We need an indoor delivery robot for hotels and offices. It fetches room service, parcels and stationery, rides the lifts by itself, and hands things over without staff. On one trip it should take up to four small orders, each reachable only by its own recipient, or two catering boxes of 320 x 230 x 220 mm at 10 kg each. Guests often have their hands full, so they enter a code and shouldn't have to pull anything open. Drinks get spilt: 300 ml in a compartment mustn't reach the electronics. The hotels also want to sell adverts on it, with a picture about half a metre tall.

It has to share a lift with people, so keep it within 600 mm wide, 650 mm long and 1,150 mm high, and under 65 kg empty so that two people can load it into a van. It should do at least 1 m/s, climb and hold on 7 degree ramps fully loaded, and roll over 15 mm sills. If someone hits the emergency stop, or power fails, it must stop within half a metre on the level, and staff must still be able to push a dead one out of the way. It's for dry indoor floors, IP20. It works a 9 hour shift, then charges itself at our existing docks, which have two sprung contacts 94 and 124 mm above the floor and give 54.6 V at 3 A.

People will be rough with it. Expect 200 N on the stop button, a 500 N shove on the front of the base, and a 100 N tug at the edge of a locked compartment. We plan about 300 a year. It's a middle-priced product: it should look finished in a lobby, but we can't carry heavy tooling at that volume. How it's made and who supplies it are up to you.

## Design

**What the ramp, the sill and the stop demand**

I size the drive at the limit: 65 kg empty plus 20 kg of goods, 85 kg. On 7 degrees that pulls back with 85 x 9.81 x sin 7° = 102 N. On 140 mm wheels, each of two driven wheels needs 102 / 2 x 0.07 = 3.6 N m. Stopping from 1.2 m/s within 0.5 m takes 1.44 m/s², or 122 N at the floor. That stop must also work without power, so the brakes are closed by springs.

**Keeping the driven wheels loaded**

Two driven wheels in the middle let the robot turn on the spot in a lift. Casters front and rear keep it upright, but if everything is rigid, a sill under the casters lifts the driven wheels. Sprung driven wheels are the usual cure. Their load is set by the spring, though, so the 196 N of goods would land on the casters, just when more grip is needed.

I use two rockers instead. Each carries a driven wheel at one end and a front caster at the other, and turns on a pivot 75 mm ahead of the wheel. With the caster trailing, the levers are 75 and 61 mm, so the wheel gets 61 / 136 = 45% of the pivot's load whatever the payload. Pulling forward adds to it. Rubber stops allow 6 degrees each way. With both front casters on a 15 mm sill, the rockers tilt 6.3 degrees and the body 1.8, so 4.5 degrees lie between them. With the driven wheels on a narrow sill it would take 7.8 degrees, so there the rockers meet their stops and one pair of casters lifts for a moment.

The rockers are milled from 28 mm aluminium. Each runs on two 17 x 30 mm flanged ball bearings on one steel shaft that crosses the base. About 300 N per side acts 17 mm outside the shaft's block, and the wheel's 135 N of it another 61 mm further out: 13.3 N m on a 17 mm journal is 28 MPa.

**Motor and brake in the wheel**

Only 87 mm lie between wheel and battery, and rocker and brake take 49 of them, so an inline gearmotor doesn't fit. A hub servo motor does, without gearing. It is rated at 8.5 N m and 25.5 N m peak, against the 3.6 needed, and turns at 164 rpm, which is 1.2 m/s. Its spring-applied brake gives 5 N m, so the pair gives 2 x 5 / 0.07 = 143 N at the floor. A yellow knob in the back of the slot above the base pulls both brakes off by cable, so that a dead robot can be pushed.

**A low battery and a slot for the scanner**

The chassis is 4 mm steel, bent into a well between two raised wings, with the top of the well's floor 30 mm above the ground. On a flat chassis at the wings' height the battery would lie 60 mm higher and reach almost to the cover plate. That plate, 6 mm aluminium, stands on four posts and carries rockers and cargo body.

Between base and body I leave a slot of about 35 mm. The laser scanner looks out of it about 210 mm up, where it sees feet and furniture legs. On the head it would miss them. Two depth cameras cover what lies above and just ahead.

**Four locked compartments**

Each of two bays has a pair of door leaves and a removable divider. One wide leaf per bay couldn't separate two orders, and open it would stick out about 265 mm behind the body; half leaves stick out 98 mm. The divider's end reaches behind both leaves, so it can't be drawn out while either is shut.

Each leaf hangs on a bent aluminium link with two arms. A 24 V worm gearmotor drives the upper hub with 1.5 N m. Leaf and link weigh under 1 kg, so a 7 degree slope asks about 0.12 N m. Current is limited to 1.8 N m, which is 10 N at the leaf's edge, 176 mm out. A friction clutch slips at 1.9 N m, below the 2.5 the gearbox bears. A spring-driven 8 mm bolt locks each shut leaf, and its solenoid lifts it 10 mm.

**Frame and skin for 300 a year**

Each bay is a floor and a ceiling of 3 mm aluminium joined by four 20 mm extruded uprights, tapped at the ends, so one sawn length sets the bay's height. The 50 mm between the tiers lets a lower door motor be lifted out.

The skin is 3 mm ABS, vacuum-formed and routed. Injection moulds of this size wouldn't pay back at 300 a year, and folded steel would cost mass and the rounded facets. Forming asks for draft, one wall thickness and generous radii, and gives no bosses, so these are sawn from rod and bonded into routed pockets. Brackets are laser-cut and bent; posts and hubs are turned. Scanner, cameras, computer, displays, casters, motors and locks are bought.

**Bumpers and docking**

Each half of the rim is an ABS bumper on a 4 mm steel frame. It slides 5 mm on three hangers, and a contact edge runs along its outermost line. If the nose hanger takes all 500 N, 50 mm below the chassis, that is 25 N m on a 16 mm post with an M6 hole: 63 MPa. The two nickel-plated brass charging bars sit at 94 and 124 mm, with their faces 6 mm behind the contact edge, so the dock's contacts must reach over the bumper.

**Wiring, assembly and service**

The power board lies in the base and the control board on the top deck, joined by one trunk that rises behind the display. Motor leads leave through the hollow wheel shafts and have slack for the rockers' swing. Either contact of the stop button cuts the drives and sets the brakes.

The base is built first: chassis, bumpers, rear casters, power board and battery. Then the cover plate comes down with the rockers, driven wheels and front casters under it. The body grows on top, tier by tier, and the shells are screwed on from inside the bays. On the body the leaves come last, bonded on shims, so the gaps don't depend on bends. The rear cover comes off on four level screws and bares battery plug and fuses. The pack itself comes out downward, with the robot raised.

**Check against the brief**

- Size: met, 510 x 552 x 1,038 mm over contact edges and stop button, within 600 x 650 x 1,150.
- Mass: to be weighed. The budget is 55 kg; adding up the pieces gives nearer 59, and the wider stance will add to that.
- Boxes, 320 x 230 x 220 mm: met. The doorway is 337 mm wide. Ahead of the door arms the bay is 259 mm deep, and 237 mm is free between the trays' rims and the upper arms.
- Separate orders, opened by motor: met, by four locked doors.
- Lifts: it can turn inside; how it calls them is still to be settled.
- Advert: met. The 560 mm display leaves 538 mm below its face camera for the half-metre picture.
- Spill: missed beside the trays. On the level a tray, 25 mm high, holds about 840 ml. On 7 degrees 21 mm of its depth hold 172 x 21² / (2 x tan 7°) = 309 ml, and 2 mm more make up for its sloping walls; a 14 mm tray would hold only about 100 ml there. But a drink spilt beside the tray isn't caught. The floor round the trays must be sealed and drained clear of the electronics, by a path still to be worked out.
- Speed: met on the level, 1.2 m/s against 1; down a ramp it is held to 0.5 m/s.
- Ramp: torque met, and the brakes give 1.4 times the pull. Grip when facing downhill is to be tested, as braking moves load from the tyres to the front casters.
- Sill: to be tested. Mounting one takes a push of 1.3 times the front casters' load, so a run-up must be planned or larger casters fitted. The lowest screw heads clear the floor by 22 mm. Sills are taken forward, since in reverse the smaller rear casters lead, and they can't rock.
- Stop: 0.43 m at 85 kg, if the tyres grip and the brakes close at once; a delay of 60 ms uses up the rest. To be tested, with top speed cut towards 1 m/s if it fails.
- Pushing a dead robot: to be tested. The release knob's 13 mm only just turns the levers 15 degrees, so it needs more stroke for cable slack.
- Shift: 768 Wh at an assumed mean of 80 W is 9.6 h; to be tested. But electronics, coils and open brakes take 52 + 29 = 81 W before driving, so the battery must be sized on a real duty cycle.
- Dock: heights met; the contacts' reach is to be tested. Live bars keep the drives cut off, so a way to leave must be devised.
- Stop button: 200 N puts 0.5 MPa on its two props. The cap round the button and the deck under the props are to be tested.
- Shove: the post sees 63 MPa and its pin 72, which they bear; the single M6 screw that holds the post, and the 4 mm sheet round its foot, are to be tested. At a corner one side hanger may take it, 151 mm below the cover plate: 76 N m, about 7.6 kN on its M6 screw, a joint still to be calculated.
- Locked door: the bolt holds. 100 N at the edge is 124 N on it, 9.5 mm from its guide: 23 MPa. A tug low on the leaf, which twists the link, is to be tested.
- IP20: to be tested.
- Cost: not costed; to be priced before release.

Some weak spots remain, and the first, the narrow stance, must be cured. With the brakes set, an estimated 50 N from behind at shoulder height makes the body nod on to the rockers' stops, and about 120 N from the side starts to lift it. Wheels, casters and pivots must move further apart within the 600 x 650 mm allowed, and covers and bumpers grow with them. That is at most 49 mm more at any side, which at the shoulders, 927 mm up, adds only 59 x 9.81 x 49 / 927 = 31 N; whether it bears someone leaning on it in a lift has to be worked out, and if not, the body must get lower too. Down a 7 degree ramp the brakes have only 143 - 102 = 41 N to spare, so from 1.2 m/s an emergency stop would take about 1.5 m even if the tyres grip. Brakes a tenth weaker would leave 0.9 x 143 - 102 = 27 N, so downhill the drives keep to 0.5 m/s, which even then makes it 0.5² / (2 x 27 / 85) = 0.39 m. The robot slows ahead of the ramps marked on its map. Any other the computer's inertial unit shows only once the robot is on it, so until it has slowed, an emergency stop there can still take the 1.5 m or more: every ramp must be on the map. The motor's rated torque is high for its size, so a sample must be measured before ordering. Opening a bay without power means undoing two security screws.

Not yet in the model that follows:

- Wider stance, and a lower body if it takes one: hold up release.
- Sealed and drained floors round the trays: hold up release.
- More stroke in the release knob: holds up release.
- A way to leave the dock's live contacts: holds up release.

design.py (build123d, millimetres) builds the pieces and their assembly, and ends with product, the parts list, where each made piece names the folder of its shop programs. Its other words: bodies: what moves as one, the first standing still; joins: how the copies of a body hold; joints: a tree, each at 0 in the pose drawn; after: joints that move first; holds_by: the pair that keeps a setting, or hand, or load; stops: copies that meet at the end of a range; couples: gears, screws, belts and cables; followers: pushed along until they touch; rolls: how it runs on the floor; springs: their two ends; cables: drawn only; order: each copy with the way it comes from, and how far; show: about six seconds of the product at work; along: threaded on before the wire is fixed; bends: pressed aside as the other moves; carries: the load of its use; yearly: how many are made in a year; spec: the ratings, loads, sizes and flows of such a product; drives: what moves each axis; tools: tool points with their payload. Part 1 of 4:

FILE: design.py
"""Indoor delivery robot: a two-tier cargo body with four powered doors on a differential-drive base. It drives toward -y."""
import math
from functools import cache

from build123d import *

# ---------------------------------------------------------------- sizes
# Skin
wall, trim = 3, 20  # formed ABS covers, and the rim that is cut off the base's
seam, bond = 1, 0.2  # joint between shells, and adhesive under the black panel
body_half, body_bottom, shoulder_z = 245, 230, 927
front_y, rear_y = -255, 250
face_half, spine_half, spine_y, spine_round = 128, 168, 205, 24
wing_angle, wing_round, shoulder_slope = 29, 35, 4
cap_z, brow_z, brow_angle = 918, 940, 18
ridge_y, ridge_z, top_slope, screen_slope = 80, 1023, 5, 29
recess_depth, recess_half, recess_top, recess_round, recess_draft, recess_rim = 8, 113, 990, 42, 30, 6
sill_z, sill_angle = 256, 50
panel_t, panel_half, panel_bend, panel_brow = 3, 110, 20, 39
display_w, display_h, display_z, display_t = 196, 560, 645, 24
bezel_z, low_window_z, low_window_h, high_camera_z, high_camera_y = 334, 337, 18, 958, -229
low_camera_y, low_camera_z, low_camera_dip = -238.5, 342, 20  # it looks down, and sees the floor from 270 ahead of the bumper
camera_w, camera_t, camera_pitch, window_w = 90, 25, 45, 98
stop_y, stop_hole = -180, 22.5
backing_size, backing_t, backing_hole = (104, 50), 6, 38
touch_w, touch_h, touch_down = 226, 136, 86
port_x, port_z, port_d = 212, 872, 8  # microphone in a side shell's bevel
vent_lengths, vent_w, vent_pitch = (30, 46, 52, 46, 30), 5, 9
base_half, base_nose, base_bow, base_round = 248, 272, 620, 125
cover_z, cover_top, cover_inset, cover_draft, cover_round = 51, 196, 2, 3.2, 12
light_w, light_h, light_z, lens_t = 400, 15, 175, 1.5
bar_w, bar_h, bar_t, bar_front, bar_pitch = 95, 12, 12, -270, 50
bar_zs = (94, 124)
sonar_x, sonar_z = 140, 147
socket_x, socket_z, button_d, button_hole = 40, 115, 16, 16.25
bumper_z, bumper_top, bumper_gap, bumper_travel, bumper_t, strip_t = 32, 42, 8, 5, 4, 6
rim_side, rim_nose, edge_t = 7, 4, 5  # how far the bumper's contact edge stands outside the base's plan, and its depth
neck_half, neck_y, neck_side_y, neck_top, neck_draft = 213, 170, 128, 229, 4

# Base
chassis_t, well_z, wing_z, well_half, well_y = 4, 30, 90, 134, 106  # upper faces of well and wings
nose_half, web_half = 76, 122  # the front wing lies between the front casters, the rear web between the rear ones
plate_z, plate_t = 187, 6
sunk_hole, sunk_head = 6.6, 13.44  # ISO 10642 M6
wheel_d, wheel_w, track = 140, 45, 410
axle_z, axle_d, axle_flats = wheel_d / 2, 15, 12
brake_d, brake_l, lever_r, lever_t, lever_swing, lever_angle = 76, 21, 50, 3, 15, 10  # the brake lies inboard of its wheel; its cable pulls at lever_r
carrier_x, carrier_w, carrier_top, carrier_end, carrier_nose, carrier_horn = 144, 28, 176, 26, 19, 62
carrier_arch_ys = (-55, -105)  # the flat of the arch between a carrier's two legs
rocker_y, rocker_z, rocker_swing = -75, 152, 6  # a carrier's pivot: so high and so far ahead that the rear casters stay down when the brakes close
pivot_bar, pivot_d, pivot_seat, shim_t, end_washer_t = 20, 16.99, 17, 1.5, 4  # journals 17 h6
bearing_d, bearing_w, bearing_flange, bearing_seat = 30, 7, (32.5, 1.5), 29.98  # F6903, pressed into 30 N7
bearing_room = 0.4  # under the outer bearing's flange: the spacer sets its depth, so the end screw's force passes through no ball
block_size, block_pitch = (20, 56, 50), 38
cap_l, cap_t, cap_pitch = 47.8, 10, 32
stop_d, stop_t = 26, 5
front_caster_y, front_caster_d, front_caster_z, stem_d, stem_l, stem_grip = -158, 75, 96, 12, 35, 18
caster_x, caster_y, caster_d, caster_trail, caster_plate = 160, 162, 65, 22, 2.5  # the rear casters
caster_holes, caster_sweep, front_sweep = (32, 22), 122, 131
front_shift, front_room = 12, 3  # a front caster moves fore and aft as its carrier rocks, and has more room ahead for the pressed bumper
opening_size, opening_y, opening_waist = (track + wheel_w + 9, 104), -32, 190  # in the bumper, for well and wheels
post_d, slot_post_at = 16, (150, 126)
base_posts = [(s * x, y) for x, y in ((62, -135), (104, caster_y)) for s in (-1, 1)]
release_z, release_stroke, release_reach, bowden_at, bowden_hole, bowden_bend = 215, 13, 45, (167, 80), 17, 40
battery_size = (190, 150, 90)
tray_t, strap_t, strap_x, strap_y, pad_t, pad_fitted = 2, 1.5, 107, 45, 5, 3.5
hatch, hatch_screw_at, tray_corner = (197, 160), (75, 89), 30
tray_z = well_z - chassis_t  # upper face of the battery's tray
battery_z = tray_z + pad_fitted
side_hanger_at, side_hanger_d, nose_hanger_y = (210, 100), 20, 218
hangers = [(-side_hanger_at[0], -side_hanger_at[1]), (0, -nose_hanger_y), (side_hanger_at[0], -side_hanger_at[1])]
rib_t, rib_w = 4, 22  # the steel frame under a bumper
rib_holes = [(-232, -110), (0, -248), (232, -110)]
edge_lead_y, edge_groove, groove_reach = 118, (3, 2.2), 24  # the way of a contact edge's lead
hanger_pin, tongue_y, return_x, return_d, return_wire, return_free = 8, -134, 35, 10, 0.8, 32
tongue_z = bumper_top - 1.5  # springs and switch lie clear of the chassis's bend
cliff_x, cliff_y, cliff_pitch, cliff_lug, cliff_window = 52, 233, 26, 2, 22
scanner_y, scanner_z, scanner_d, scanner_holes, scanner_foot = -205, 148, 58, 20, 50
holder_y, holder_w, holder_t, holder_x, holder_foot_y = -258, 70, 10, 10, -233
contact_bracket_t, terminal_x, terminal_t = 3, -41, 0.8
holder_z = sum(bar_zs) / 2
converter_pitch, resistor_holes, resistor_y = 76, (10.7, 19.85), 175
clip_x, clip_drop, loom_x, loom_ys, loom_pitch, tie_zs = 112, 5, 84, (-100, -10, 80), 5, (100, 160)
trunk_y, trunk_slot, grommet_t = -150, (76, 11.5), 2
trunk_drop = 10  # from the foot of a trunk clip to the trunk
trunk_leads = {"video": (-30, 5), "scanner": (-20, 4), "display": (-8, 4), "trunk": (8, 10), "camera": (26, 4)}  # x and diameter
cover_screws, neck_screw_x = [(-200, -155), (-75, -200), (75, -200), (200, -155)], 100
bracket_t, lug_t, lug_z, lug_rear_x, lug_side_y, lug_screws = 2, 3, 168, 80, 60, (7, 23)

# Cargo body
deck_t, floor_z, bay_h, tier_pitch = 3, 242, 281, 337  # the 50 between the tiers let a door motor or lock be lifted clear
floors = (floor_z, floor_z + tier_pitch)  # upper faces of the floor decks
ceilings = tuple(z + bay_h for z in floors)  # lower faces of the ceiling decks
middles = tuple(z + bay_h / 2 for z in floors)
top_z = ceilings[1] + deck_t
liner_half, liner_back, liner_end, liner_t = 200, -140, 180, 1.2
flange_half, flange_h, flange_hole, flange_relief, liner_screw_y = 80, 30, 15, 4, 60
upright, upright_y, upright_tap, tier_post_y = 20, 105, 16, 128
upright_x = liner_half + deck_t + upright / 2
pivot_x, pivot_y, door_swing = 178, 172, 90
door_y, door_edge, door_round, leaf_h, band_h = 207, 165, 6, bay_h - 4, tier_pitch - bay_h
link_t, link_h, hub_flange, hub_collar, spigot_d, spigot_l = 5, bay_h - 25, 8, 2, 10, 22
link_z = 11  # from the floor to the lower arm; the door stands on its lower hub, and has 2 of end float under the ceiling
friction_t, washer_t, disc_t, disc_fitted = 1, 2, 0.8, 1.1
lock_x, lock_y, lock_d, lock_nose, bolt_d, bolt_reach, bolt_stroke, bolt_hole = 36, 184, 24, 10, 8, 23.5, 10, 11
armature_d, armature_z, armature_l, lift_pin_d, lift_pin_l = 11, 3, 9, 3, 22
door_stop_d, door_stop_l, door_stop_r, door_stop_angle = 12, 9, 41, 250
motor_plate_t, motor_plate_holes, clinch_h, motor_shaft_l = 1, [(-8, -80), (8, -80)], 2, 18.5
seal_h, seal_w, seal_t, seal_y, hall_at, hall_d, hall_hole = 7, 10, 1, 27, 27, 6, 6.2
motor_holes = [(x, y) for x in (-9, 9) for y in (9, -24)]
boss_d, boss_pilot, boss_depth = 16, 3.4, 18
pocket_d, pocket_depth, boss_hole = 16.4, 0.8, 6.5  # a boss stands in a pocket of its cover; its screw has 1.15 of float in the frame, to set the seams
side_boss_y, frame_boss_x, band_boss_x, cap_boss_x, cap_boss_ys, prop_x = 85, 147, 90, 100, (-115, 40), 41
band_screw_hole = 5.5
speaker_x, button_x = 56, 16
fan_size, fan_pitch, fan_t, duct_t = 60, 50, 25, 18
hat_half, hat_foot, hat_t, display_pitch = 50, 66, 1.5, 60
low_foot_y, high_foot_y, foot_x = -190, -178, 20
computer_y, computer_holes = -40, (60, 40)
rail_l, rail_w, rail_h, rail_wall, divider_t = 335, 8, 8, 1.8, 4
edge_w, edge_flange, edge_grip = 28, 2.5, 12  # the T on a divider's end
spill_size, spill_x, spill_y, spill_t = (176, 226, 25), 93, 0, 2
tray_stop_gap = 3  # from a tray's rim to the middle of a stop, which stands under the rim's overhang

# Boards: outline, middle, and each plug's place on the board
board_t, board_edge, board_round, standoff_l = 1.6, 6, 3, 12
power_size, power_y = (168, 120), 176
control_size, control_y = (150, 90), 110
power_z, control_z = wing_z - chassis_t + standoff_l, ceilings[1] + standoff_l
power_plugs = {"battery": (-75, -14), "battery data": (-73, -40), "right motor": (-48, -51), "left motor": (48, -51), "right resistor": (-22, -53), "left resistor": (22, -53),
               "main switch": (-38, 8), "bars": (-75, 20), "socket": (-75, 36), "24 V": (-25, 49), "trunk": (-3, 49), "12 V": (20, 49), "light": (-32, 34), "release": (-46, 51),
               "front bumper": (68, -38), "rear bumper": (68, -28), "front edge": (68, 32), "rear edge": (68, 41),
               **{f"sonar {k + 1}": (78, 12 * k - 38) for k in range(4)}, **{f"cliff {k + 1}": (78, 10 * k + 11) for k in range(4)}}
control_plugs = {"trunk": (0, -36), "computer": (42, -36), "display": (-42, -36), "stop": (-64, -22), "buttons": (-8, 38), "speakers": (8, 38),
                 "door 1": (-52, 38), "door 2": (52, 38), "door 3": (-28, 38), "door 4": (28, 38), "fan 1": (66, -24), "fan 2": (66, -14)}

sides = (-1, 1)
UP, DOWN, FRONT, BACK = (0, 0, 1), (0, 0, -1), (0, -1, 0), (0, 1, 0)
STANDING, HANGING = (Align.CENTER, Align.CENTER, Align.MIN), (Align.CENTER, Align.CENTER, Align.MAX)


def sin(degrees):
    return math.sin(math.radians(degrees))


def cos(degrees):
    return math.cos(math.radians(degrees))


def tan(degrees):
    return math.tan(math.radians(degrees))


bevel_angle = math.degrees(math.atan2(-front_y - spine_y, spine_half - face_half))
recess_y = front_y + recess_depth
display_back = recess_y - panel_t + 1 + display_t
top_plane = Plane((0, ridge_y, ridge_z), (1, 0, 0), (0, -sin(top_slope), cos(top_slope)))
screen_plane = Plane((0, ridge_y, ridge_z), (1, 0, 0), (0, sin(screen_slope), cos(screen_slope)))
stop_at = top_plane.location * Pos(0, (stop_y - ridge_y) / cos(top_slope))
touch_at = screen_plane.location * Pos(0, touch_down)
high_camera_at = Plane((0, high_camera_y, high_camera_z), (1, 0, 0), FRONT).location
low_camera_at = Plane((0, low_camera_y, low_camera_z), (1, 0, 0), (0, -cos(low_camera_dip), -sin(low_camera_dip))).location
port_at = Plane((port_x, spine_y - (port_x - spine_half) * tan(wing_angle), port_z), UP, (sin(wing_angle), cos(wing_angle), 0)).location
release_at = Plane((0, neck_y - (neck_top - release_z) * tan(neck_draft), release_z), (1, 0, 0), (0, cos(neck_draft), -sin(neck_draft))).location
cap_boss_ls = [ridge_z - (ridge_y - y) * tan(top_slope) - wall / cos(top_slope) + pocket_depth - top_z for y in cap_boss_ys]


# ---------------------------------------------------------------- features that many pieces share
def four(x, y, centre=(0, 0)):
    return [(centre[0] + i * x, centre[1] + j * y) for j in sides for i in sides]


def spot(x, y, z, way=UP):
    return Plane((x, y, z), z_dir=way).location


def holes(points, d, depth, z=0, way=UP):
    """Flat-ended holes in the piece being built, from a face that looks toward way. Points in two coordinates lie at height z."""
    with Locations([p if isinstance(p, Location) else spot(*(*p, z)[:3], way) for p in points]):
        Cylinder(d / 2, depth, align=HANGING, mode=Mode.SUBTRACT)


def blind_holes(points, d, depth, z=0, way=UP):
    """Drilled holes that end in the drill's point."""
    holes(points, d, depth, z, way)
    with Locations([spot(*(*p, z)[:3], way) * Pos(0, 0, -depth) for p in points]):
        Cone(0, d / 2, d / 2 / tan(59), align=HANGING, mode=Mode.SUBTRACT)


def bent(path, t, r=None):
    """The section of a sheet t thick whose middle follows path, with the inner radius r at each bend."""
    path, r = [Vector(p) for p in path], r or t
    ways = [(b - a).normalized() for a, b in zip(path, path[1:])]
    turns = list(zip([ways[0], *ways], [*ways, ways[-1]]))
    across = [Vector(0, 0, 1).cross(a + b) * (t / 2 / (1 + a.dot(b))) for a, b in turns]
    with BuildSketch() as section:
        Polygon(*[p + n for p, n in zip(path, across)], *[p - n for p, n in zip(path, across)][::-1], align=None)
        for p, n, (a, b) in list(zip(path, across, turns))[1:-1]:
            inward = n if a.cross(b).Z > 0 else -n
            fillet(section.vertices().sort_by_distance(p + inward)[0], r)
            fillet(section.vertices().sort_by_distance(p - inward)[0], r + t)
    return section.sketch


def mirrored(half):
    """A path or outline on the +x side, completed by its mirror image."""
    return [*half, *[(-x, y) for x, y in half[::-1]]]


def facet(point, heading, tilt=0):
    """A face through point, whose outside looks toward heading (0 is the front, 90 is +x) and is raised by tilt."""
    return Plane(point, z_dir=(sin(heading) * cos(tilt), -cos(heading) * cos(tilt), sin(tilt)))


def facets(point, heading, tilt=0):
    return [facet(point, heading, tilt), facet((-point[0], *point[1:]), -heading, tilt)]


def faceted(planes, radius, inset):
    """The body behind all planes, with its edges rounded to radius, and its skin moved in by inset."""
    with BuildPart() as body:
        Box(1500, 1500, 3000)
        for plane in planes:
            split(bisect_by=plane.offset(-radius), keep=Keep.BOTTOM)
        offset(amount=radius - inset, kind=Kind.ARC)
    return body.part


def lathe(profile):
    """A round piece about z, from its half section (radius, z)."""
    with BuildPart() as piece:
        with BuildSketch(Plane.XZ):
            Polygon(*profile, align=None)
        revolve(axis=Axis.Z)
    return piece.part


def ring(outer, bore, length):
    with BuildPart() as piece:
        Cylinder(outer / 2, length, align=STANDING)
        Hole(bore / 2)
    return piece.part


# ---------------------------------------------------------------- skin of the body
head_facets = [top_plane, *facets((spine_half, 0, cap_z), 90, 11), *facets((face_half, front_y, cap_z + 10), bevel_angle, 19),
               facet((0, front_y, brow_z), 0, brow_angle)]


def recess(inset):
    """The room of the black panel in the centre frame; with inset, the same room seen from the frame's inside."""
    grow, height = inset / cos(recess_draft) + 20 * tan(recess_draft), recess_top - body_bottom + 100
    floor_corner = (recess_y + inset, brow_z - inset * tan(brow_angle / 2))
    with BuildPart() as room:
        with BuildSketch(Plane.XZ.offset(20 - recess_y)):
            with Locations((0, recess_top - height / 2)):
                RectangleRounded(2 * (recess_half + grow), height + 2 * grow, recess_round + grow)
        extrude(amount=-50, taper=recess_draft)
        split(bisect_by=facet((0, recess_y, sill_z), 0, 90 - sill_angle).offset(-inset), keep=Keep.TOP)
        with BuildSketch(Plane.YZ) as floor:
            Polygon((floor_corner[0], 0), (0, 0), (0, floor_corner[1] + 100), (floor_corner[0] + 100 * tan(brow_angle), floor_corner[1] + 100), floor_corner, align=None)
            fillet(floor.vertices().sort_by_distance(floor_corner)[0], panel_bend - inset)
        extrude(amount=spine_half, both=True, mode=Mode.SUBTRACT)
    return room.part


@cache
def frame_body(inset):
    planes = [*head_facets, facet((0, front_y, 0), 0), *facets((face_half, front_y, 0), bevel_angle), facet((0, front_y, body_bottom - 30), 0, -80), facet((0, -100, 0), 180)]
    whole, room = faceted(planes, spine_round, inset), recess(inset)
    with BuildPart() as body:
        add(whole)
        add(room, mode=Mode.SUBTRACT)
        fillet(body.edges(Select.NEW), recess_rim - inset)
    return body.part


def frame_windows():
    """Display and camera openings in the floor of the recess, as seen from the front."""
    with BuildSketch() as windows:
        with Locations((0, display_z)):
            RectangleRounded(display_w + 4, display_h + 4, 5)
        for z, height in ((low_camera_z, 32), (high_camera_z - 2, 16)):
            with Locations((0, z)):
                SlotOverall(window_w, height)
    return windows.sketch


frame_boss_y = front_y + (frame_boss_x - face_half) * tan(bevel_angle) + wall / cos(bevel_angle)  # where a boss's axis meets the bevel's inner face


def frame_pocket_at(s, z):
    """The middle of a boss's pocket on the inner face of a bevel, with its x axis along the slope."""
    face = Plane((s * frame_boss_x, frame_boss_y, z), (cos(bevel_angle), s * sin(bevel_angle), 0), (-s * sin(bevel_angle), cos(bevel_angle), 0))
    return face.location * Pos(-s * pocket_depth * tan(bevel_angle) / 2, 0)


def frame_pocket():
    """Holds a boss's mitred end with 0.2 of play all round, and clocks it."""
    with BuildSketch() as pocket:
        SlotOverall(boss_d / cos(bevel_angle) + pocket_depth * tan(bevel_angle) + pocket_d - boss_d, pocket_d)
    return pocket.sketch


@cache
def make_centre_frame():
    outer, inner, windows, pocket = frame_body(0), frame_body(wall), frame_windows(), frame_pocket()
    with BuildPart() as frame:
        add(outer)
        add(inner, mode=Mode.SUBTRACT)
        split(bisect_by=Plane.XZ.offset(spine_y + seam))
        split(bisect_by=Plane.XY.offset(body_bottom + 2))
        extrude(Plane.XZ.offset(spine_y) * windows, amount=60, mode=Mode.SUBTRACT)
        for at in [frame_pocket_at(s, z) for z in middles for s in sides]:
            extrude(at * pocket, amount=-pocket_depth, mode=Mode.SUBTRACT)
    return frame.part


@cache
def cap_body(inset):
    rear = [screen_plane, facet((0, rear_y, cap_z), 180, 5), *facets((face_half, rear_y, cap_z), 180 - bevel_angle, 10)]
    return faceted([*head_facets, *rear, facet((0, 0, cap_z - 60), 0, -90)], spine_round, inset)


def touch_window():
    with BuildSketch() as window:
        RectangleRounded(touch_w + 2, touch_h + 2, 5)
    return window.sketch


@cache
def make_head_cap():
    outer, inner, window = cap_body(0), cap_body(wall), touch_window()
    with BuildPart() as cap:
        add(outer)
        add(inner, mode=Mode.SUBTRACT)
        split(bisect_by=Plane.XY.offset(cap_z))
        split(bisect_by=Plane.XZ.offset(spine_y), keep=Keep.BOTTOM)
        holes([stop_at], stop_hole, wall)  # 22 mm control unit, IEC 60947-5-1, for panels of 1 to 6
        extrude(touch_at * window, amount=-wall, mode=Mode.SUBTRACT)
        holes([(s * cap_boss_x, y, top_z + length - wall) for y, length in zip(cap_boss_ys, cap_boss_ls) for s in sides], pocket_d, wall, way=DOWN)
    return cap.part


@cache
def side_body(inset):
    root, y = spine_half - 20, spine_y - inset / cos(wing_angle)
    corner = [(root, y + (spine_half - root) * tan(wing_angle)), (body_half - inset, y - (body_half - inset - spine_half) * tan(wing_angle))]
    with BuildPart() as body:
        with BuildSketch() as plan:
            Polygon(*corner, *[(x, -y) for x, y in corner[::-1]], align=None)
            fillet(plan.vertices().group_by(Axis.X)[-1], wing_round - inset)
        extrude(amount=ridge_z)
        split(bisect_by=facet((spine_half, 0, shoulder_z), 90, 90 - shoulder_slope).offset(-inset), keep=Keep.BOTTOM)
        split(bisect_by=facet((spine_half, 0, body_bottom), 90, -87).offset(-inset), keep=Keep.BOTTOM)
        for end, radius in ((-1, 8), (0, 18)):
            fillet([edge for edge in body.faces().sort_by(Axis.Z)[end].edges() if edge.center().X > root + 1], radius - inset)
    return body.part


side_pockets = [(s * side_boss_y, z) for z in middles for s in sides]


def side_vents():
    """One grille at each bay's height: the fans' outlets on one side, and air for the electronics on the other."""
    with BuildSketch() as vents:
        for row, length in enumerate(vent_lengths):
            with Locations([(0, z + vent_pitch * (row - 2)) for z in middles]):
                SlotOverall(length, vent_w)
    return vents.sketch


@cache
def make_side_shell():
    outer, inner, vents = side_body(0), side_body(wall), side_vents()
    with BuildPart() as shell:
        add(outer)
        add(inner, mode=Mode.SUBTRACT)
        split(bisect_by=Plane.YZ.offset(spine_half + seam))
        holes([port_at], port_d, wall)
        extrude(Plane.YZ.offset(body_half) * vents, amount=-wall, mode=Mode.SUBTRACT)
        holes([(body_half - wall, y, z) for y, z in side_pockets], pocket_d, pocket_depth, way=(-1, 0, 0))
    return shell.part


@cache
def make_black_panel():
    middle = (recess_y - bond - panel_t / 2, brow_z + (bond + panel_t / 2) * tan(brow_angle / 2))
    length = panel_brow + (panel_bend + panel_t / 2) * tan(brow_angle / 2) + 1
    tip = (middle[0] + length * sin(brow_angle), middle[1] + length * cos(brow_angle))
    section = bent([(middle[0], sill_z + 1), middle, tip], panel_t, panel_bend + bond)
    with BuildPart() as panel:
        extrude(Plane.YZ * section, amount=panel_half, both=True)
        fillet(panel.edges().filter_by(lambda edge: abs(edge.length - panel_t) < 0.01).sort_by(Axis.Z)[-2:], panel_brow)
        with BuildSketch(Plane.XZ.offset(bond - recess_y)):
            with Locations((0, display_z)):
                RectangleRounded(display_w + 2, display_h + 2, 3)
            with Locations((0, low_window_z)):
                SlotOverall(camera_w - 2, low_window_h)
        extrude(amount=panel_t, mode=Mode.SUBTRACT)
        with BuildSketch(Plane((0, *tip), (1, 0, 0), (0, -cos(brow_angle), sin(brow_angle)))):
            with Locations((0, 17 - length)):
                SlotOverall(window_w, 17)  # window of the high camera
        extrude(amount=panel_t, both=True, mode=Mode.SUBTRACT)
    return panel.part


@cache
def make_camera_bezel():
    with BuildPart() as bezel:
        with BuildSketch() as outline:
            Polygon(*mirrored([(40, -15), (52, -3), (52, 7), (46, 7), (46, 0), (40, -6)]), align=None)
            fillet(outline.vertices(), 2)
        extrude(amount=2)
    return bezel.part


def door_body(height, inset, leaf):
    """The rear face between the side shells, height tall: a whole band, or the leaf on the +x side."""
    heading = 180 - math.degrees(math.atan2(rear_y - door_y, door_edge - face_half))
    bevels = facets((face_half, rear_y, 0), heading)
    planes = [facet((0, rear_y, 0), 180), facet((0, door_y - 40, 0), 0), *[facet((0, door_y, s * height / 2), 180, s * 87) for s in sides]]
    return faceted([*planes, *([bevels[0], facet((2, door_y, 0), -93)] if leaf else bevels)], door_round, inset)


def door_skin(height, leaf):
    outer, inner = door_body(height, 0, leaf), door_body(height, wall, leaf)
    with BuildPart() as skin:
        add(outer)
        add(inner, mode=Mode.SUBTRACT)
        split(bisect_by=Plane.XZ.offset(-door_y), keep=Keep.BOTTOM)
    return skin.part


@cache
def make_door_leaf():
    return door_skin(leaf_h, True)


@cache
def make_middle_band():
    skin = door_skin(band_h, False)
    with BuildPart() as band:
        add(skin)
        holes([(s * band_boss_x, rear_y - wall, 0) for s in sides], pocket_d, pocket_depth, way=FRONT)
        holes([(s * band_boss_x, rear_y, 0) for s in sides], band_screw_hole, wall, way=BACK)
    return band.part


grille = [(s * speaker_x + 6 * i, rear_y, 6 * j) for s in sides for i in range(-2, 3) for j in range(-1, 2)]


@cache
def make_top_band():
    skin = make_middle_band()
    with BuildPart() as band:
        add(skin)
        holes([(s * button_x, rear_y, 0) for s in sides], button_hole, wall, way=BACK)
        holes(grille, 3, wall, way=BACK)
    return band.part


def boss(length, mitre=0, screwed=True):
    """A rod that is bonded inside a cover and stands on the frame at z = 0; its far end is square, or mitred to the cover's slope."""
    with BuildPart() as rod:
        Cylinder(boss_d / 2, length + boss_d, align=STANDING)
        split(bisect_by=Plane((0, 0, length), z_dir=(-sin(mitre), 0, cos(mitre))), keep=Keep.BOTTOM)
        if screwed:
            blind_holes([(0, 0)], boss_pilot, boss_depth, way=DOWN)
    return rod.part


short_boss_l = body_half - wall + pocket_depth - liner_half
frame_boss_l = liner_back - frame_boss_y + pocket_depth / cos(bevel_angle)
prop_l = ridge_z - (ridge_y - stop_y) * tan(top_slope) - (wall + backing_t) / cos(top_slope) - top_z


@cache
def make_short_boss():
    return boss(short_boss_l)


@cache
def make_band_boss():
    """Drilled through: a band's screws go in from outside."""
    return ring(boss_d, band_screw_hole, short_boss_l)


@cache
def make_frame_boss():
    return boss(frame_boss_l, bevel_angle)


@cache
def make_front_cap_boss():
    return boss(cap_boss_ls[0])


@cache
def make_rear_cap_boss():
    return boss(cap_boss_ls[1])


@cache
def make_button_backing():
    """Bonded under the cap, it spans the two props. The button's nut lies in its opening, and clamps the cap alone."""
    with BuildPart() as backing:
        with BuildSketch():
            RectangleRounded(*backing_size, 5)
        extrude(amount=backing_t)
        Hole(backing_hole / 2)
    return backing.part


@cache
def make_button_prop():
    """One stands on each side of the stop button, and leads a blow on it into the top deck."""
    return boss(prop_l, top_slope, False)


# ---------------------------------------------------------------- skin of the base
def base_plan(inset):
    """Bowed front and back, straight sides and round corners."""
    with BuildSketch() as plan:
        Rectangle(2 * (base_half - inset), 4 * base_nose)
        for s in sides:
            with Locations((0, s * (base_bow - base_nose))):
                Circle(base_bow - inset, mode=Mode.INTERSECT)
        fillet(plan.vertices(), base_round - inset)
    return plan.sketch


def tub(z, top, start, draft, radius, inset):
    """A drafted body on the base's plan, start inside that plan at height z, with its upper edge rounded."""
    plan = base_plan(start + inset / cos(draft) - trim * tan(draft))
    with BuildPart() as body:
        extrude(Plane.XY.offset(z - trim) * plan, amount=top - inset - z + trim, taper=draft)
        if radius:
            fillet(body.edges().group_by(Axis.Z)[-1], radius - inset)
    return body.part


@cache
def cover_body(inset):
    return tub(cover_z, cover_top, cover_inset, cover_draft, cover_round, inset)


@cache
def bumper_body(inset):
    return Pos(0, rim_side - rim_nose) * tub(bumper_z, bumper_top, 2 - rim_side, 3, 4.5, inset)


def on_cover(x, z):
    """The place on the front cover's bowed face at x and z, with its z axis pointing out of the cover."""
    radius = base_bow - cover_inset - (z - cover_z) * tan(cover_draft)
    heading = math.degrees(math.asin(x / radius))
    return Plane((x, base_bow - base_nose - radius * cos(heading), z), (cos(heading), sin(heading), 0), facet((0, 0, 0), heading, cover_draft).z_dir).location


# The rear cover comes off with the body in place: its four screws go in level, into brackets under the cover plate. Its places, as the cover is drawn
lug_places = [*[on_cover(s * lug_rear_x, lug_z) for s in sides],
              *[Plane((s * (base_half - cover_inset - (lug_z - cover_z) * tan(cover_draft)), -lug_side_y, lug_z), (0, s, 0), facet((0, 0, 0), 90 * s, cover_draft).z_dir).location for s in sides]]


def neck_plan(grow):
    with BuildSketch() as plan:
        Polygon(*mirrored([(60, -neck_y), (neck_half, -neck_side_y), (neck_half, neck_side_y), (60, neck_y)]), align=None)
        fillet(plan.vertices(), 30)
        if grow:
            offset(amount=grow)
    return plan.sketch


def cover_opening(front):
    """What is routed out of a base cover's top: the room of the neck and, in front, of the scanner."""
    neck = neck_plan(0)
    with BuildSketch() as opening:
        add(neck)
        if front:
            with Locations((0, (scanner_y - neck_side_y) / 2)):
                SlotCenterToCenter(-scanner_y - neck_side_y, scanner_d + 4, rotation=90)
    return opening.sketch


def front_slots():
    with BuildSketch() as slots:
        with Locations((0, light_z)):
            SlotOverall(light_w + 1.2, light_h + 1.4)
        with Locations([(0, z) for z in bar_zs]):
            RectangleRounded(bar_w + 1.5, bar_h + 1.5, 5.5)
    return slots.sketch


def base_cover(front):
    outer, inner, opening, slots = cover_body(0), cover_body(wall), cover_opening(front), front_slots()
    with BuildPart() as cover:
        add(outer)
        add(inner, mode=Mode.SUBTRACT)
        split(bisect_by=Plane.XY.offset(cover_z))
        split(bisect_by=Plane.XZ.offset(seam / 2))
        extrude(Plane.XY.offset(cover_top) * opening, amount=-wall, mode=Mode.SUBTRACT)
        holes([on_cover(s * sonar_x, sonar_z) * Pos(0, 0, 1) for s in sides], button_hole, wall + 2)
        if front:
            extrude(Plane.XZ.offset(neck_y) * slots, amount=120, mode=Mode.SUBTRACT)
            holes(cover_screws, 4.5, wall, cover_top)
        else:
            holes([at * Pos(0, 0, 1) for at in lug_places], 5.5, wall + 2)
            holes([on_cover(s * socket_x, socket_z) * Pos(0, 0, 1) for s in sides], button_hole, wall + 2)
    return cover.part


@cache
def make_front_cover():
    return base_cover(True)


@cache
def make_rear_cover():
    return base_cover(False)


@cache
def cover_cone(inset):
    return tub(cover_z, neck_top, cover_inset, cover_draft, 0, inset)


def arc_band(width, height, z, outside, inside, draft=0):
    """A band with round ends that follows the front cover, between two depths under its outer face. With draft it narrows toward the front."""
    outer, inner = cover_cone(outside), cover_cone(inside)
    with BuildPart() as band:
        with BuildSketch(Plane.XZ.offset(base_nose - 70)):
            with Locations((0, z)):
                SlotOverall(width, height)
        extrude(amount=80, taper=draft)
        add(outer, mode=Mode.INTERSECT)
        add(inner, mode=Mode.SUBTRACT)
    return band.part


def touching(*shapes):
    """A filter for the edges that lie on all of these shapes."""
    return lambda edge: all(shape.distance_to(edge @ 0.5) < 0.001 for shape in shapes)


@cache
def light_channel():
    """The room of the LED strip behind the lens."""
    band, floor = arc_band(light_w - 4, light_h - 2.5, light_z, lens_t, wall + 2, 0.6), cover_cone(lens_t).shell()
    with BuildPart() as channel:
        add(band)
        fillet(channel.edges().filter_by(touching(floor)).filter_by(lambda edge: edge.geom_type != GeomType.LINE), 0.8)
    return channel.part


@cache
def make_light_arc():
    lens, flange = arc_band(light_w, light_h + 0.5, light_z, -0.5, wall, 0.6), arc_band(light_w + 14, light_h + 7, light_z - 2, wall, wall + 1.5)
    channel = light_channel()
    with BuildPart() as light:
        add(lens)
        add(flange)
        fillet(light.edges().filter_by(touching(lens, flange)), 0.5)
        add(channel, mode=Mode.SUBTRACT)
    return light.part


@cache
def make_light_strip():
    return arc_band(light_w - 14, 8, light_z, lens_t, 4)


def bumper_opening():
    """What is routed out of the bumper's top: room for the chassis well, the wheels and the swing of a front or a rear caster. A tongue with two prongs stays."""
    with BuildSketch() as opening:
        with Locations((0, opening_y)):
            Rectangle(*opening_size)
        with Locations([(s * caster_x, -caster_y - bumper_travel / 2) for s in sides]):
            SlotCenterToCenter(bumper_travel, caster_sweep, rotation=90)
        with Locations([(s * carrier_x, front_caster_y - front_room / 2) for s in sides]):
            SlotCenterToCenter(2 * front_shift + front_room, front_sweep, rotation=90)
        with Locations((0, tongue_y / 2)):
            Rectangle(2 * opening_waist, -tongue_y)
        with Locations([(s * return_x, tongue_y + 4) for s in sides]):
            Rectangle(4.4, 8, mode=Mode.SUBTRACT)
        fillet(opening.vertices().filter_by(lambda v: abs(v.Y - tongue_y) < 0.01 and abs(v.X) < return_x + 5), 1.6)
        fillet(opening.vertices().filter_by(lambda v: abs(v.X) > track / 2 + 25 and v.Y < 0), 5)
    return opening.sketch


def hanger_slots():
    with BuildSketch() as slots:
        with Locations([(x, y - bumper_travel / 2) for x, y in hangers]):
            RectangleRounded(hanger_pin + 1.2, hanger_pin + bumper_travel, 3)
    return slots.sketch


def cliff_windows():
    with BuildSketch() as windows:
        with Locations([(s * cliff_x, -cliff_y - bumper_travel / 2) for s in sides]):
            SlotCenterToCenter(bumper_travel, cliff_window, rotation=90)
    return windows.sketch


@cache
def make_bumper():
    outer, inner, opening, slots, windows = bumper_body(0), bumper_body(bumper_t), bumper_opening(), hanger_slots(), cliff_windows()
    with BuildPart() as bumper:
        add(outer)
        add(inner, mode=Mode.SUBTRACT)
        split(bisect_by=Plane.XY.offset(bumper_z))
        split(bisect_by=Plane.XZ.offset(bumper_gap))
        for cut in (opening, slots, windows):
            extrude(Plane.XY.offset(bumper_top) * cut, amount=-bumper_t, mode=Mode.SUBTRACT)
        with BuildSketch(Plane.XY.offset(bumper_top)):  # the contact edge's lead lies in this groove, under the strip
            with Locations((-base_half, -edge_lead_y)):
                SlotCenterToCenter(2 * groove_reach, edge_groove[0])
        extrude(amount=-edge_groove[1], mode=Mode.SUBTRACT)
    return bumper.part


@cache
def make_bumper_frame():
    """Bonded under the bumper's top, it carries the side arms and the corners, and leads their loads into the three hangers.."""
    outer, inner = [Pos(0, rim_side - rim_nose) * base_plan(inset) for inset in (0.5, 0.5 + rib_w)]
    cuts, (x, y) = (bumper_opening(), hanger_slots(), cliff_windows()), side_hanger_at
    with BuildPart() as frame:
        with BuildSketch():
            add(inner)
            with Locations((0, -nose_hanger_y - rib_w)):
                RectangleRounded(2 * rib_w, 80, 10, mode=Mode.SUBTRACT)
            with Locations([(s * x, -y - rib_w) for s in sides]):
                Rectangle(60, 5 * rib_w, mode=Mode.SUBTRACT)
        hollow = extrude(amount=rib_t, mode=Mode.PRIVATE)
        extrude(outer, amount=rib_t)
        add(hollow, mode=Mode.SUBTRACT)
        for cut in cuts:
            extrude(cut, amount=rib_t, mode=Mode.SUBTRACT)
        split(bisect_by=Plane.XZ.offset(bumper_gap))
        holes(rib_holes, 5.5, rib_t, rib_t)  # tooling holes: it is screwed down by them for chamfering, and hung up for plating
    return frame.part


def rim_band(outside, inside, gap):
    """A band on the bumper's top, between two insets of the base's plan; it ends gap from the middle."""
    outer, inner = [Pos(0, rim_side - rim_nose) * base_plan(inset) for inset in (outside, inside)]
    with BuildPart() as band:
        extrude(outer, amount=strip_t)
        extrude(inner, amount=strip_t, mode=Mode.SUBTRACT)
        split(bisect_by=Plane.XZ.offset(gap))
    return band.part


@cache
def make_bumper_strip():
    """Backs the contact edge."""
    return rim_band(edge_t - rim_side, 7, bumper_gap)


@cache
def make_contact_edge():
    """The outermost line of the robot, at front, corners and sides: it switches wherever it is pressed with 15 N."""
    return rim_band(-rim_side, edge_t - rim_side, bumper_gap)


@cache
def neck_body(inset):
    """The black neck in the scanner slot: a tray that stands on the cover plate."""
    depth, plan = neck_top + 10 - plate_z - plate_t - inset, neck_plan(10 * tan(neck_draft) - inset / cos(neck_draft))
    with BuildPart() as body:
        extrude(Plane.XY.offset(neck_top + 10) * plan, amount=-depth, taper=neck_draft)
        fillet(body.edges().group_by(Axis.Z)[0], 6 - inset)
    return body.part


def trunk_opening():
    with BuildSketch() as opening:
        with Locations((0, trunk_y)):
            SlotOverall(*trunk_slot)
    return opening.sketch


bowden_ways = [(s * bowden_at[0], bowden_at[1]) for s in sides]


@cache
def make_slot_neck():
    outer, inner, trunk, floor = neck_body(0), neck_body(wall), trunk_opening(), plate_z + plate_t + wall
    with BuildPart() as neck:
        add(outer)
        add(inner, mode=Mode.SUBTRACT)
        split(bisect_by=Plane.XY.offset(neck_top), keep=Keep.BOTTOM)
        holes(four(*slot_post_at) + bowden_ways, bowden_hole, wall, floor)
        holes([release_at], button_hole, wall)
        holes([(s * neck_screw_x, 0) for s in sides], 4.5, wall, floor)
        extrude(Plane.XY.offset(floor) * trunk, amount=-wall, mode=Mode.SUBTRACT)
    return neck.part


bar_screws = [(terminal_x, 0), *[(s * bar_pitch / 2, 0) for s in sides]]


def bar_outline():
    with BuildSketch() as outline:
        RectangleRounded(bar_w, bar_h, 5)
    return outline.sketch


@cache
def make_charging_bar():
    outline = bar_outline()
    with BuildPart() as bar:
        extrude(outline, amount=bar_t)
        chamfer(bar.edges().group_by(Axis.Z)[-1], 1)
        holes(bar_screws, 4, 7.5, way=DOWN)  # M4
        blind_holes(bar_screws, 3.3, 9, way=DOWN)
    return bar.part


# ---------------------------------------------------------------- chassis and running gear
def board_holes(size, y=0):
    return four(size[0] / 2 - board_edge, size[1] / 2 - board_edge, (0, y))


caster_places, front_caster_places = [[(s * x, y) for s in sides] for x, y in ((caster_x, caster_y), (carrier_x, front_caster_y))]
caster_screws = [hole for centre in caster_places for hole in four(*caster_holes, centre)]
hanger_places = [*hangers, *[(-x, -y) for x, y in hangers]]
nose_hangers, side_hangers = hanger_places[1::3], [at for at in hanger_places if at[0]]
converter_screws = four(caster_x, converter_pitch / 2, (0, caster_y))
resistor_screws = [(s * caster_x + j * resistor_holes[0], resistor_y - j * resistor_holes[1]) for s in sides for j in sides]
bearing_x = carrier_w / 2 + bearing_flange[1]  # from a carrier's middle to the outer face of each bearing
block_x = carrier_x - bearing_x - shim_t - block_size[0] / 2
block_screws = four(block_x, block_pitch / 2, (0, rocker_y))
sunk_screws = base_posts + side_hangers + block_screws
scanner_feet = four(scanner_foot, 12, (0, scanner_y))
holder_feet = [(s * holder_x, holder_foot_y) for s in sides]
cliff_places = four(cliff_x, cliff_y)
cliff_screws = [(x + s * cliff_pitch / 2, y) for x, y in cliff_places for s in sides]
web_y = well_y + chassis_t


def chassis_plan():
    """A narrow wing in front, the well's floor with room for the front casters, and a full wing behind."""
    plan, floor_y = base_plan(26), well_y - 2 * chassis_t
    with BuildSketch() as outline:
        Rectangle(2 * well_half, 2 * floor_y)
        with Locations([(x, y + front_shift) for x, y in front_caster_places]):
            Circle(front_sweep / 2 + 1.5, mode=Mode.SUBTRACT)
        Rectangle(2 * nose_half, 2 * base_nose)
        Rectangle(2 * web_half, base_nose, align=(Align.CENTER, Align.MIN))
        with Locations((0, web_y + chassis_t)):
            Rectangle(2 * base_half, base_nose, align=(Align.CENTER, Align.MIN))
        add(plan, mode=Mode.INTERSECT)
    return outline.sketch


@cache
def make_chassis():
    """A dropped well for the battery, between two raised wings. The rear one stands on its casters."""
    t, plan = chassis_t, chassis_plan()
    section = bent(mirrored([(base_nose, wing_z - t / 2), (well_y + t / 2, wing_z - t / 2), (well_y + t / 2, well_z - t / 2)]), t)
    with BuildPart() as chassis:
        extrude(Plane.YZ * section, amount=base_half, both=True)
        extrude(plan, amount=wing_z, mode=Mode.INTERSECT)
        with BuildSketch():
            RectangleRounded(*hatch, 7)  # the battery comes out downward
            with Locations([(0, s * strap_y) for s in sides]):
                RectangleRounded(2 * (strap_x + 9), 28, 2)  # the straps' feet
        extrude(amount=well_z, mode=Mode.SUBTRACT)
        holes(four(*hatch_screw_at), 4, t, well_z)
        holes(base_posts + nose_hangers, 6.6, t, wing_z)
        holes(caster_screws, 5.5, t, wing_z)
        holes(converter_screws + scanner_feet + holder_feet, 4, t, wing_z)
        holes(cliff_screws, 3, t, wing_z)
        holes(board_holes(power_size, power_y), 4.2, t, wing_z)  # clinch standoffs
        for s in sides:
            holes([(i * return_x, s * web_y, tongue_z) for i in sides], 4, t, way=(0, s, 0))
            holes([(0, s * web_y, tongue_z)], 8.2, t, way=(0, s, 0))
    return chassis.part


# A bracket stands upright, 0.15 inside the cover's wall, with its origin on the screw's axis and the wall toward -y.
lug_frames = [Rot(0, 0, 180) * Plane(at * Pos(0, 0, -wall - 0.15)).location * Rot(cover_draft - 90, 0, 0) for at in lug_places]
lug_feet = [tuple((at * Pos(s * lug_screws[0], lug_screws[1])).position)[:2] for at in lug_frames for s in sides]
lug_face = Plane((0, 0, 0), (1, 0, 0), facet((0, 0, 0), 0, cover_draft).z_dir).location
lug_rise = plate_z - lug_frames[0].position.Z


@cache
def make_cover_bracket():
    t, (x, y) = lug_t, lug_screws
    on_leg = lambda z: (t / 2 / cos(cover_draft) + z * tan(cover_draft), z)
    section = bent([on_leg(-9), on_leg(lug_rise - t / 2), (y + 7, lug_rise - t / 2)], t)
    with BuildPart() as bracket:
        extrude(Plane.YZ * section, amount=x + 7, both=True)
        holes([(s * x, y) for s in sides], 4.5, t, lug_rise)
        holes([lug_face], 5.4, t)  # clinch nut
    return bracket.part


@cache
def make_cover_plate():
    plan, trunk = base_plan(24), trunk_opening()
    with BuildPart() as plate:
        extrude(plan, amount=plate_t)
        extrude(trunk, amount=plate_t, mode=Mode.SUBTRACT)
        holes([(0, scanner_y)], scanner_d + 4, plate_t, plate_t)
        holes(bowden_ways, bowden_hole, plate_t, plate_t)
        holes(resistor_screws, 3, plate_t, plate_t)
        holes(cover_screws + lug_feet + [(s * neck_screw_x, 0) for s in sides], 4, plate_t, plate_t)
        # The slot posts' screws are sunk from below: the carriers' front stops meet the plate there.
        with Locations([spot(x, y, plate_t) for x, y in sunk_screws] + [spot(x, y, 0, DOWN) for x, y in four(*slot_post_at)]):
            CounterSinkHole(sunk_hole / 2, sunk_head / 2, counter_sink_angle=90)
    return plate.part


post_tap, post_drill = 16, 19
base_post_l, slot_post_l = plate_z - wing_z, floor_z - deck_t - plate_z - plate_t


def post(length):
    with BuildPart() as piece:
        Cylinder(post_d / 2, length, align=STANDING)
        chamfer(piece.edges().filter_by(GeomType.CIRCLE), 0.5)
        for z, way in ((0, DOWN), (length, UP)):
            holes([(0, 0)], 6, post_tap, z, way)
            blind_holes([(0, 0)], 5, post_drill, z, way)
    return piece.part


@cache
def make_base_post():
    return post(base_post_l)


@cache
def make_slot_post():
    return post(slot_post_l)


shoulder_x, shaft_end, shaft_tap, shaft_drill = block_x - block_size[0] / 2, carrier_x + bearing_x + bearing_room - 0.5, 20, 24


@cache
def make_pivot_shaft():
    """Crosses the base and carries both wheel carriers. Each end screw clamps block, shim, inner rings and spacer against the shoulder."""
    r, journal = pivot_bar / 2, pivot_d / 2
    half = [(r, shoulder_x), (journal, shoulder_x), (journal, shaft_end - 0.8), (journal - 0.8, shaft_end), (0, shaft_end)]
    blank = lathe([*[(x, -z) for x, z in half[::-1]], *half])
    with BuildPart() as shaft:
        add(blank)
        for s in sides:
            holes([(0, 0)], 8, shaft_tap, s * shaft_end, (0, 0, s))
            blind_holes([(0, 0)], 6.8, shaft_drill, s * shaft_end, (0, 0, s))
    return shaft.part


block_top = plate_z - rocker_z


@cache
def make_pivot_block():
    """Hangs under the cover plate. Its origin lies on the shaft's axis; the bore is 17 H7."""
    with BuildPart() as piece:
        with Locations((0, 0, block_top)):
            Box(*block_size, align=HANGING)
        holes([(block_size[0] / 2, 0, 0)], pivot_seat, block_size[0], way=(1, 0, 0))
        holes([(0, s * block_pitch / 2) for s in sides], 6, post_tap, block_top)
        blind_holes([(0, s * block_pitch / 2) for s in sides], 5, post_drill, block_top)
    return piece.part


spacer_d, spacer_bore, spacer_l = 21, 17.25, 2 * (bearing_x - bearing_w) + bearing_room


@cache
def make_pivot_spacer():
    """The inner bearing is pressed home on its flange; the outer one up to this spacer, between flat tools that bear on both rings."""
    return ring(spacer_d, spacer_bore, spacer_l)


cap_face, cap_tap, cap_drill, stem_hole = 0.5 - axle_flats / 2, 17, 20, 12.5


def carrier_outline():
    """As seen from the side, in the robot's y and z: the axle's clamp, a horn on each side of the pivot for the stops, and the arm of the front caster."""
    clamp, tip, arch = axle_z + cap_face, front_caster_y - carrier_nose, rocker_z - bearing_d
    seat, top = front_caster_z, front_caster_z + stem_grip
    hollow = [(-carrier_end, seat), *[(y, arch) for y in carrier_arch_ys], (front_caster_y + 20, top)]
    with BuildSketch() as outline:
        Polygon((carrier_end, clamp), (carrier_end, seat), (rocker_y + carrier_horn, carrier_top), (rocker_y - carrier_horn, carrier_top), hollow[3], (tip, top), (tip, seat),
                (front_caster_y + 36, seat), *hollow[2::-1], (-carrier_end, clamp), align=None)
        inner = outline.vertices().filter_by(lambda v: any(math.dist((v.X, v.Y), corner) < 0.01 for corner in hollow))
        outer = outline.vertices().filter_by(lambda v: v not in inner)
        fillet(inner, 10)
        fillet([outline.vertices().sort_by_distance(v)[0] for v in outer], 2)
    return outline.sketch


@cache
def make_wheel_carrier():
    """A rocker that shares its load between drive wheel and front caster, whatever the payload and the floor. Its origin lies on the axle.
    The hub shaft's flats, 12 across, lie between the slot's floor and the cap, so the wheel drops out downward."""
    outline, screws = carrier_outline(), [(0, s * cap_pitch / 2) for s in sides]
    with BuildPart() as carrier:
        extrude(Plane((0, 0, -axle_z), BACK, (1, 0, 0)) * outline, amount=carrier_w / 2, both=True)
        with Locations((0, 0, axle_flats / 2)):
            Box(carrier_w, axle_d + 0.1, axle_flats, align=HANGING, mode=Mode.SUBTRACT)
        holes([(carrier_w / 2, rocker_y, rocker_z - axle_z)], bearing_seat, carrier_w, way=(1, 0, 0))
        chamfer(carrier.edges().filter_by(GeomType.CIRCLE).filter_by(lambda edge: abs(edge.radius - bearing_seat / 2) < 0.01), 0.3)
        holes([(0, front_caster_y)], stem_hole, stem_grip, front_caster_z - axle_z, DOWN)
        holes(screws, 6, cap_tap, cap_face, DOWN)
        blind_holes(screws, 5, cap_drill, cap_face, DOWN)
    return carrier.part

@cache
def make_axle_cap():
    with BuildPart() as cap:
        with BuildSketch():
            RectangleRounded(carrier_w - 2, cap_l, 3)
        extrude(amount=cap_t)
        holes([(0, s * cap_pitch / 2) for s in sides], 6.6, cap_t, cap_t)
    return cap.part


# The outer edge of a rubber stop meets the cover plate at the end of the carrier's swing.
stop_arm = (plate_z - rocker_z - (carrier_top + stop_t - rocker_z) * cos(rocker_swing)) / sin(rocker_swing) - stop_d / 2


@cache
def make_rubber_stop():
    with BuildPart() as stop:
        Cylinder(stop_d / 2, stop_t, align=STANDING)
    return stop.part


return_l = -tongue_y - web_y


@cache
def make_bumper_spring():
    return ring(return_d, return_d - 2 * return_wire, return_l)


hanger_z, hanger_step, hanger_tap, hanger_drill = bumper_top - bumper_t - rib_t, bumper_t + rib_t + 0.8, 10, 13
hanger_l, side_hanger_l = wing_z - chassis_t - hanger_z, plate_z - hanger_z


def hanger(d, length):
    """The bumper's slot slides on its pin, between the shoulder and a washer."""
    pin, r = hanger_pin / 2, d / 2
    blank = lathe([(0, 0), (pin - 0.3, 0), (pin, 0.3), (pin, hanger_step), (r, hanger_step), (r, length - 0.5), (r - 0.5, length), (0, length)])
    with BuildPart() as piece:
        add(blank)
        holes([(0, 0)], 4, hanger_tap, 0, DOWN)
        blind_holes([(0, 0)], 3.3, hanger_drill, 0, DOWN)
        holes([(0, 0)], 6, post_tap, length)
        blind_holes([(0, 0)], 5, post_drill, length)
    return piece.part


@cache
def make_bumper_hanger():
    """Screwed up against the chassis."""
    return hanger(post_d, hanger_l)


@cache
def make_side_hanger():
    """Screwed up against the cover plate, between drive wheel and caster."""
    return hanger(side_hanger_d, side_hanger_l)


@cache
def make_battery_tray():
    """Closes the chassis's hatch from below. Two upturned lips hold the battery fore and aft."""
    t, y, lip = tray_t, battery_size[1] / 2 + 0.3 + tray_t / 2, 120
    section = bent(mirrored([(y, 22), (y, t / 2)]), t)
    with BuildPart() as tray:
        with BuildSketch() as plan:
            Rectangle(2 * strap_x + 34, 2 * hatch_screw_at[1] + 18)
            chamfer(plan.vertices(), tray_corner)  # room for the front casters
            with Locations([(0, s * (y + 15)) for s in sides]):
                Rectangle(lip + 2 * t, 40, mode=Mode.SUBTRACT)
        extrude(amount=t)
        extrude(Plane.YZ * section, amount=lip / 2, both=True)
        holes(four(*hatch_screw_at), 4.5, t, t)
        holes(four(strap_x, strap_y), 4, t, t)  # clinch studs
    return tray.part


@cache
def make_battery_pad():
    """At its free thickness: the straps draw the battery 30% into it."""
    with BuildPart() as pad:
        with BuildSketch():
            RectangleRounded(battery_size[0] - 6, battery_size[1] - 6, 8)
        extrude(amount=pad_t)
    return pad.part


strap_h = pad_fitted + battery_size[2] + strap_t


@cache
def make_battery_strap():
    t, x = strap_t, battery_size[0] / 2 + 0.3 + strap_t / 2
    section = bent(mirrored([(strap_x + 7, t / 2), (x, t / 2), (x, strap_h - t / 2)]), t)
    with BuildPart() as strap:
        extrude(Plane.XZ * section, amount=12, both=True)
        holes([(s * strap_x, 0) for s in sides], 4.5, t, t)
    return strap.part


@cache
def make_scanner_bracket():
    t, top = bracket_t, scanner_z - wing_z
    section = bent(mirrored([(scanner_foot + 9, t / 2), (scanner_foot - 15, t / 2), (scanner_foot - 15, top - t / 2)]), t)
    with BuildPart() as bracket:
        extrude(Plane.XZ * section, amount=scanner_holes + 5, both=True)
        holes(four(scanner_foot, 12), 4.5, t, t)
        holes(four(scanner_holes, scanner_holes - 2), 3.4, t, top)
    return bracket.part


@cache
def make_contact_bracket():
    t, y = contact_bracket_t, holder_y + holder_t
    section = bent([(holder_foot_y + 8, wing_z + t / 2), (y + t / 2, wing_z + t / 2), (y + t / 2, bar_zs[1] + 8)], t)
    with BuildPart() as bracket:
        extrude(Plane.YZ * section, amount=2 * holder_x, both=True)
        holes(holder_feet, 4.5, t, wing_z + t)
        holes([(s * holder_x, y + t, holder_z) for s in sides], 4.5, t, way=BACK)
    return bracket.part


@cache
def make_contact_holder():
    with BuildPart() as holder:
        with BuildSketch():
            RectangleRounded(holder_w, bar_zs[1] - bar_zs[0] + 20, 5)
        extrude(amount=holder_t)
        holes(four(bar_pitch / 2, bar_zs[1] - holder_z), 4.5, holder_t, holder_t)
        holes([(s * holder_x, 0) for s in sides], 4, holder_t, holder_t)
    return holder.part


def board(size):
    with BuildPart() as pcb:
        with BuildSketch():
            RectangleRounded(*size, board_round)
        extrude(amount=board_t)
        holes(board_holes(size), 3.2, board_t, board_t)
    return pcb.part


@cache
def make_power_board():
    return board(power_size)


@cache
def make_control_board():
    return board(control_size)


# ---------------------------------------------------------------- frame of the cargo body
deck_half, deck_end = liner_half - deck_t, door_y - 2
deck_corner = [(deck_half, 183), (spine_half, 199), (160, deck_end)]
ear = [(deck_half - deck_t, flange_half + flange_relief), (upright_x + upright / 2, flange_half + flange_relief), (upright_x + upright / 2, -liner_back), (deck_half, -liner_back)]
deck_side = [*[(x, -y) for x, y in ear[::-1]], *ear]  # an ear for an upright on each side of the flange
uprights, tier_posts, locks = four(upright_x, upright_y), four(upright_x, tier_post_y), [(s * lock_x, lock_y) for s in sides]
door_bush_seat, tab_half = 12, 15
pivots = [(s * pivot_x, pivot_y) for s in sides]
hall_places = [(s * (pivot_x - hall_at), pivot_y + j * hall_at) for s in sides for j in sides]
motor_screws, motor_plate_screws = [[(x + i, y + j) for x, y in pivots for i, j in points] for points in (motor_holes, motor_plate_holes)]
door_stop_gap = 2 * math.degrees(math.asin(door_stop_d / 2 / door_stop_r))  # between two stops that touch


def round_pivot(s, angle):
    """The place of a stop at this angle about the +x pivot, or its mirror image."""
    return s * (pivot_x + door_stop_r * cos(angle)), pivot_y + door_stop_r * sin(angle)


door_stops = [round_pivot(s, angle) for s in sides for angle in (door_stop_angle + door_stop_gap, door_stop_angle - door_swing - door_stop_gap)]


def deck(outline, ceiling):
    """A deck from z = 0 up, with the half outline given. Its side flanges point into the bay and carry the liner; a ceiling also has two tabs for the band."""
    t, way = deck_t, -1 if ceiling else 1
    x = liner_half + t / 2
    flanges = bent(mirrored([(x, t / 2 + way * (flange_h - t / 2)), (x, t / 2)]), t)
    tab = bent([(pivot_y, t / 2), (deck_end - t / 2, t / 2), (deck_end - t / 2, band_h / 2 + 10)], t)
    with BuildPart() as plate:
        with BuildSketch():
            Polygon(*mirrored(outline), align=None)
        extrude(amount=t)
        extrude(Plane.XZ * flanges, amount=flange_half, both=True)
        for s in sides:
            holes([(s * (liner_half + t), j * liner_screw_y, t / 2 + way * (flange_hole + t / 2)) for j in sides], 5.4, t, way=(s, 0, 0))  # clinch nuts
        holes(uprights, 5.5, t, t)
        holes(pivots, door_bush_seat, t, t)
        if ceiling:
            for s in sides:
                extrude(Plane.YZ.offset(s * band_boss_x) * tab, amount=tab_half, both=True)
            holes([(s * band_boss_x, deck_end, band_h / 2) for s in sides], 5.4, t, way=BACK)  # clinch nuts
            holes(locks, button_hole, t, t)
            holes(motor_screws, 6.5, t, t)  # room for the screws' heads
            holes(motor_plate_screws, 4.5, t, t)
            holes(hall_places, hall_hole, t, t)
        else:
            holes(door_stops, 5.5, t, t)
    return plate.part


ceiling_end = [*deck_corner, (135, deck_end), (129, deck_end - 2 * deck_t)]


@cache
def make_bottom_deck():
    nose = [(120, front_y + 7), (door_edge, -196), (spine_half, -190), (deck_half, -174)]
    blank, trunk = deck([*nose, *deck_side, *[(x, -y) for x, y in nose[:1:-1]], (door_edge, deck_end), (face_half - 1, rear_y - 2)], False), trunk_opening()
    with BuildPart() as plate:
        add(blank)
        extrude(trunk, amount=deck_t, mode=Mode.SUBTRACT)
        holes(four(*slot_post_at), 6.6, deck_t, deck_t)
        holes([(s * foot_x, low_foot_y) for s in sides], 5.4, deck_t, deck_t)  # clinch nuts
    return plate.part


def middle_deck(end, ceiling):
    blank = deck([*deck_side[1:], *end], ceiling)
    with BuildPart() as plate:
        add(blank)
        holes(tier_posts, 6.6, deck_t, deck_t)
    return plate.part


@cache
def make_middle_ceiling():
    return middle_deck(ceiling_end, True)


@cache
def make_middle_floor():
    return middle_deck(deck_corner, False)


tier_post_l = tier_pitch - bay_h - 2 * deck_t


@cache
def make_tier_post():
    return post(tier_post_l)


@cache
def make_top_deck():
    blank, trunk = deck([(70, -202), (110, liner_back), *deck_side[1:], *ceiling_end], True), trunk_opening()
    with BuildPart() as plate:
        add(blank)
        extrude(trunk, amount=deck_t, mode=Mode.SUBTRACT)
        holes([(s * cap_boss_x, y) for y in cap_boss_ys for s in sides], boss_hole, deck_t, deck_t)
        holes(four(*computer_holes, (0, computer_y)), 4.5, deck_t, deck_t)
        holes(board_holes(control_size, control_y), 4.2, deck_t, deck_t)  # clinch standoffs
        holes([(s * foot_x, high_foot_y) for s in sides], 5.4, deck_t, deck_t)  # clinch nuts
    return plate.part


@cache
def make_trunk_grommet():
    """Closes a deck's slot round the leads, which are pushed in through its slits."""
    with BuildPart() as grommet:
        with BuildSketch():
            with Locations((0, trunk_y)):
                RectangleRounded(trunk_slot[0] + 14, trunk_slot[1] + 14, 5)
            for x, d in trunk_leads.values():
                with Locations((x, trunk_y)):
                    Circle(d / 2, mode=Mode.SUBTRACT)
                    Rectangle(grommet_t, 20, align=(Align.CENTER, Align.MAX), mode=Mode.SUBTRACT)
        extrude(amount=grommet_t)
    return grommet.part


def upright_section():
    """20 x 20 section with four 6 mm T-slots."""
    h = upright / 2
    with BuildSketch() as section:
        RectangleRounded(upright, upright, 1.5)
        Circle(2.1, mode=Mode.SUBTRACT)
        with PolarLocations(0, 4):
            Polygon(*mirrored([(3.1, h), (3.1, h - 1.8), (5.5, h - 1.8), (5.5, h - 3.5), (2.8, h - 6.1)]), align=None, mode=Mode.SUBTRACT)
    return section.sketch


@cache
def make_upright():
    """Stands on a floor and carries the ceiling, so its length is the bay's height. Tapped M5 at both ends."""
    section = upright_section()
    with BuildPart() as piece:
        extrude(section, amount=bay_h)
        for z, way in ((0, DOWN), (bay_h, UP)):
            holes([(0, 0)], 5, upright_tap, z, way)
    return piece.part


liner_screw_z = bay_h / 2 - flange_hole
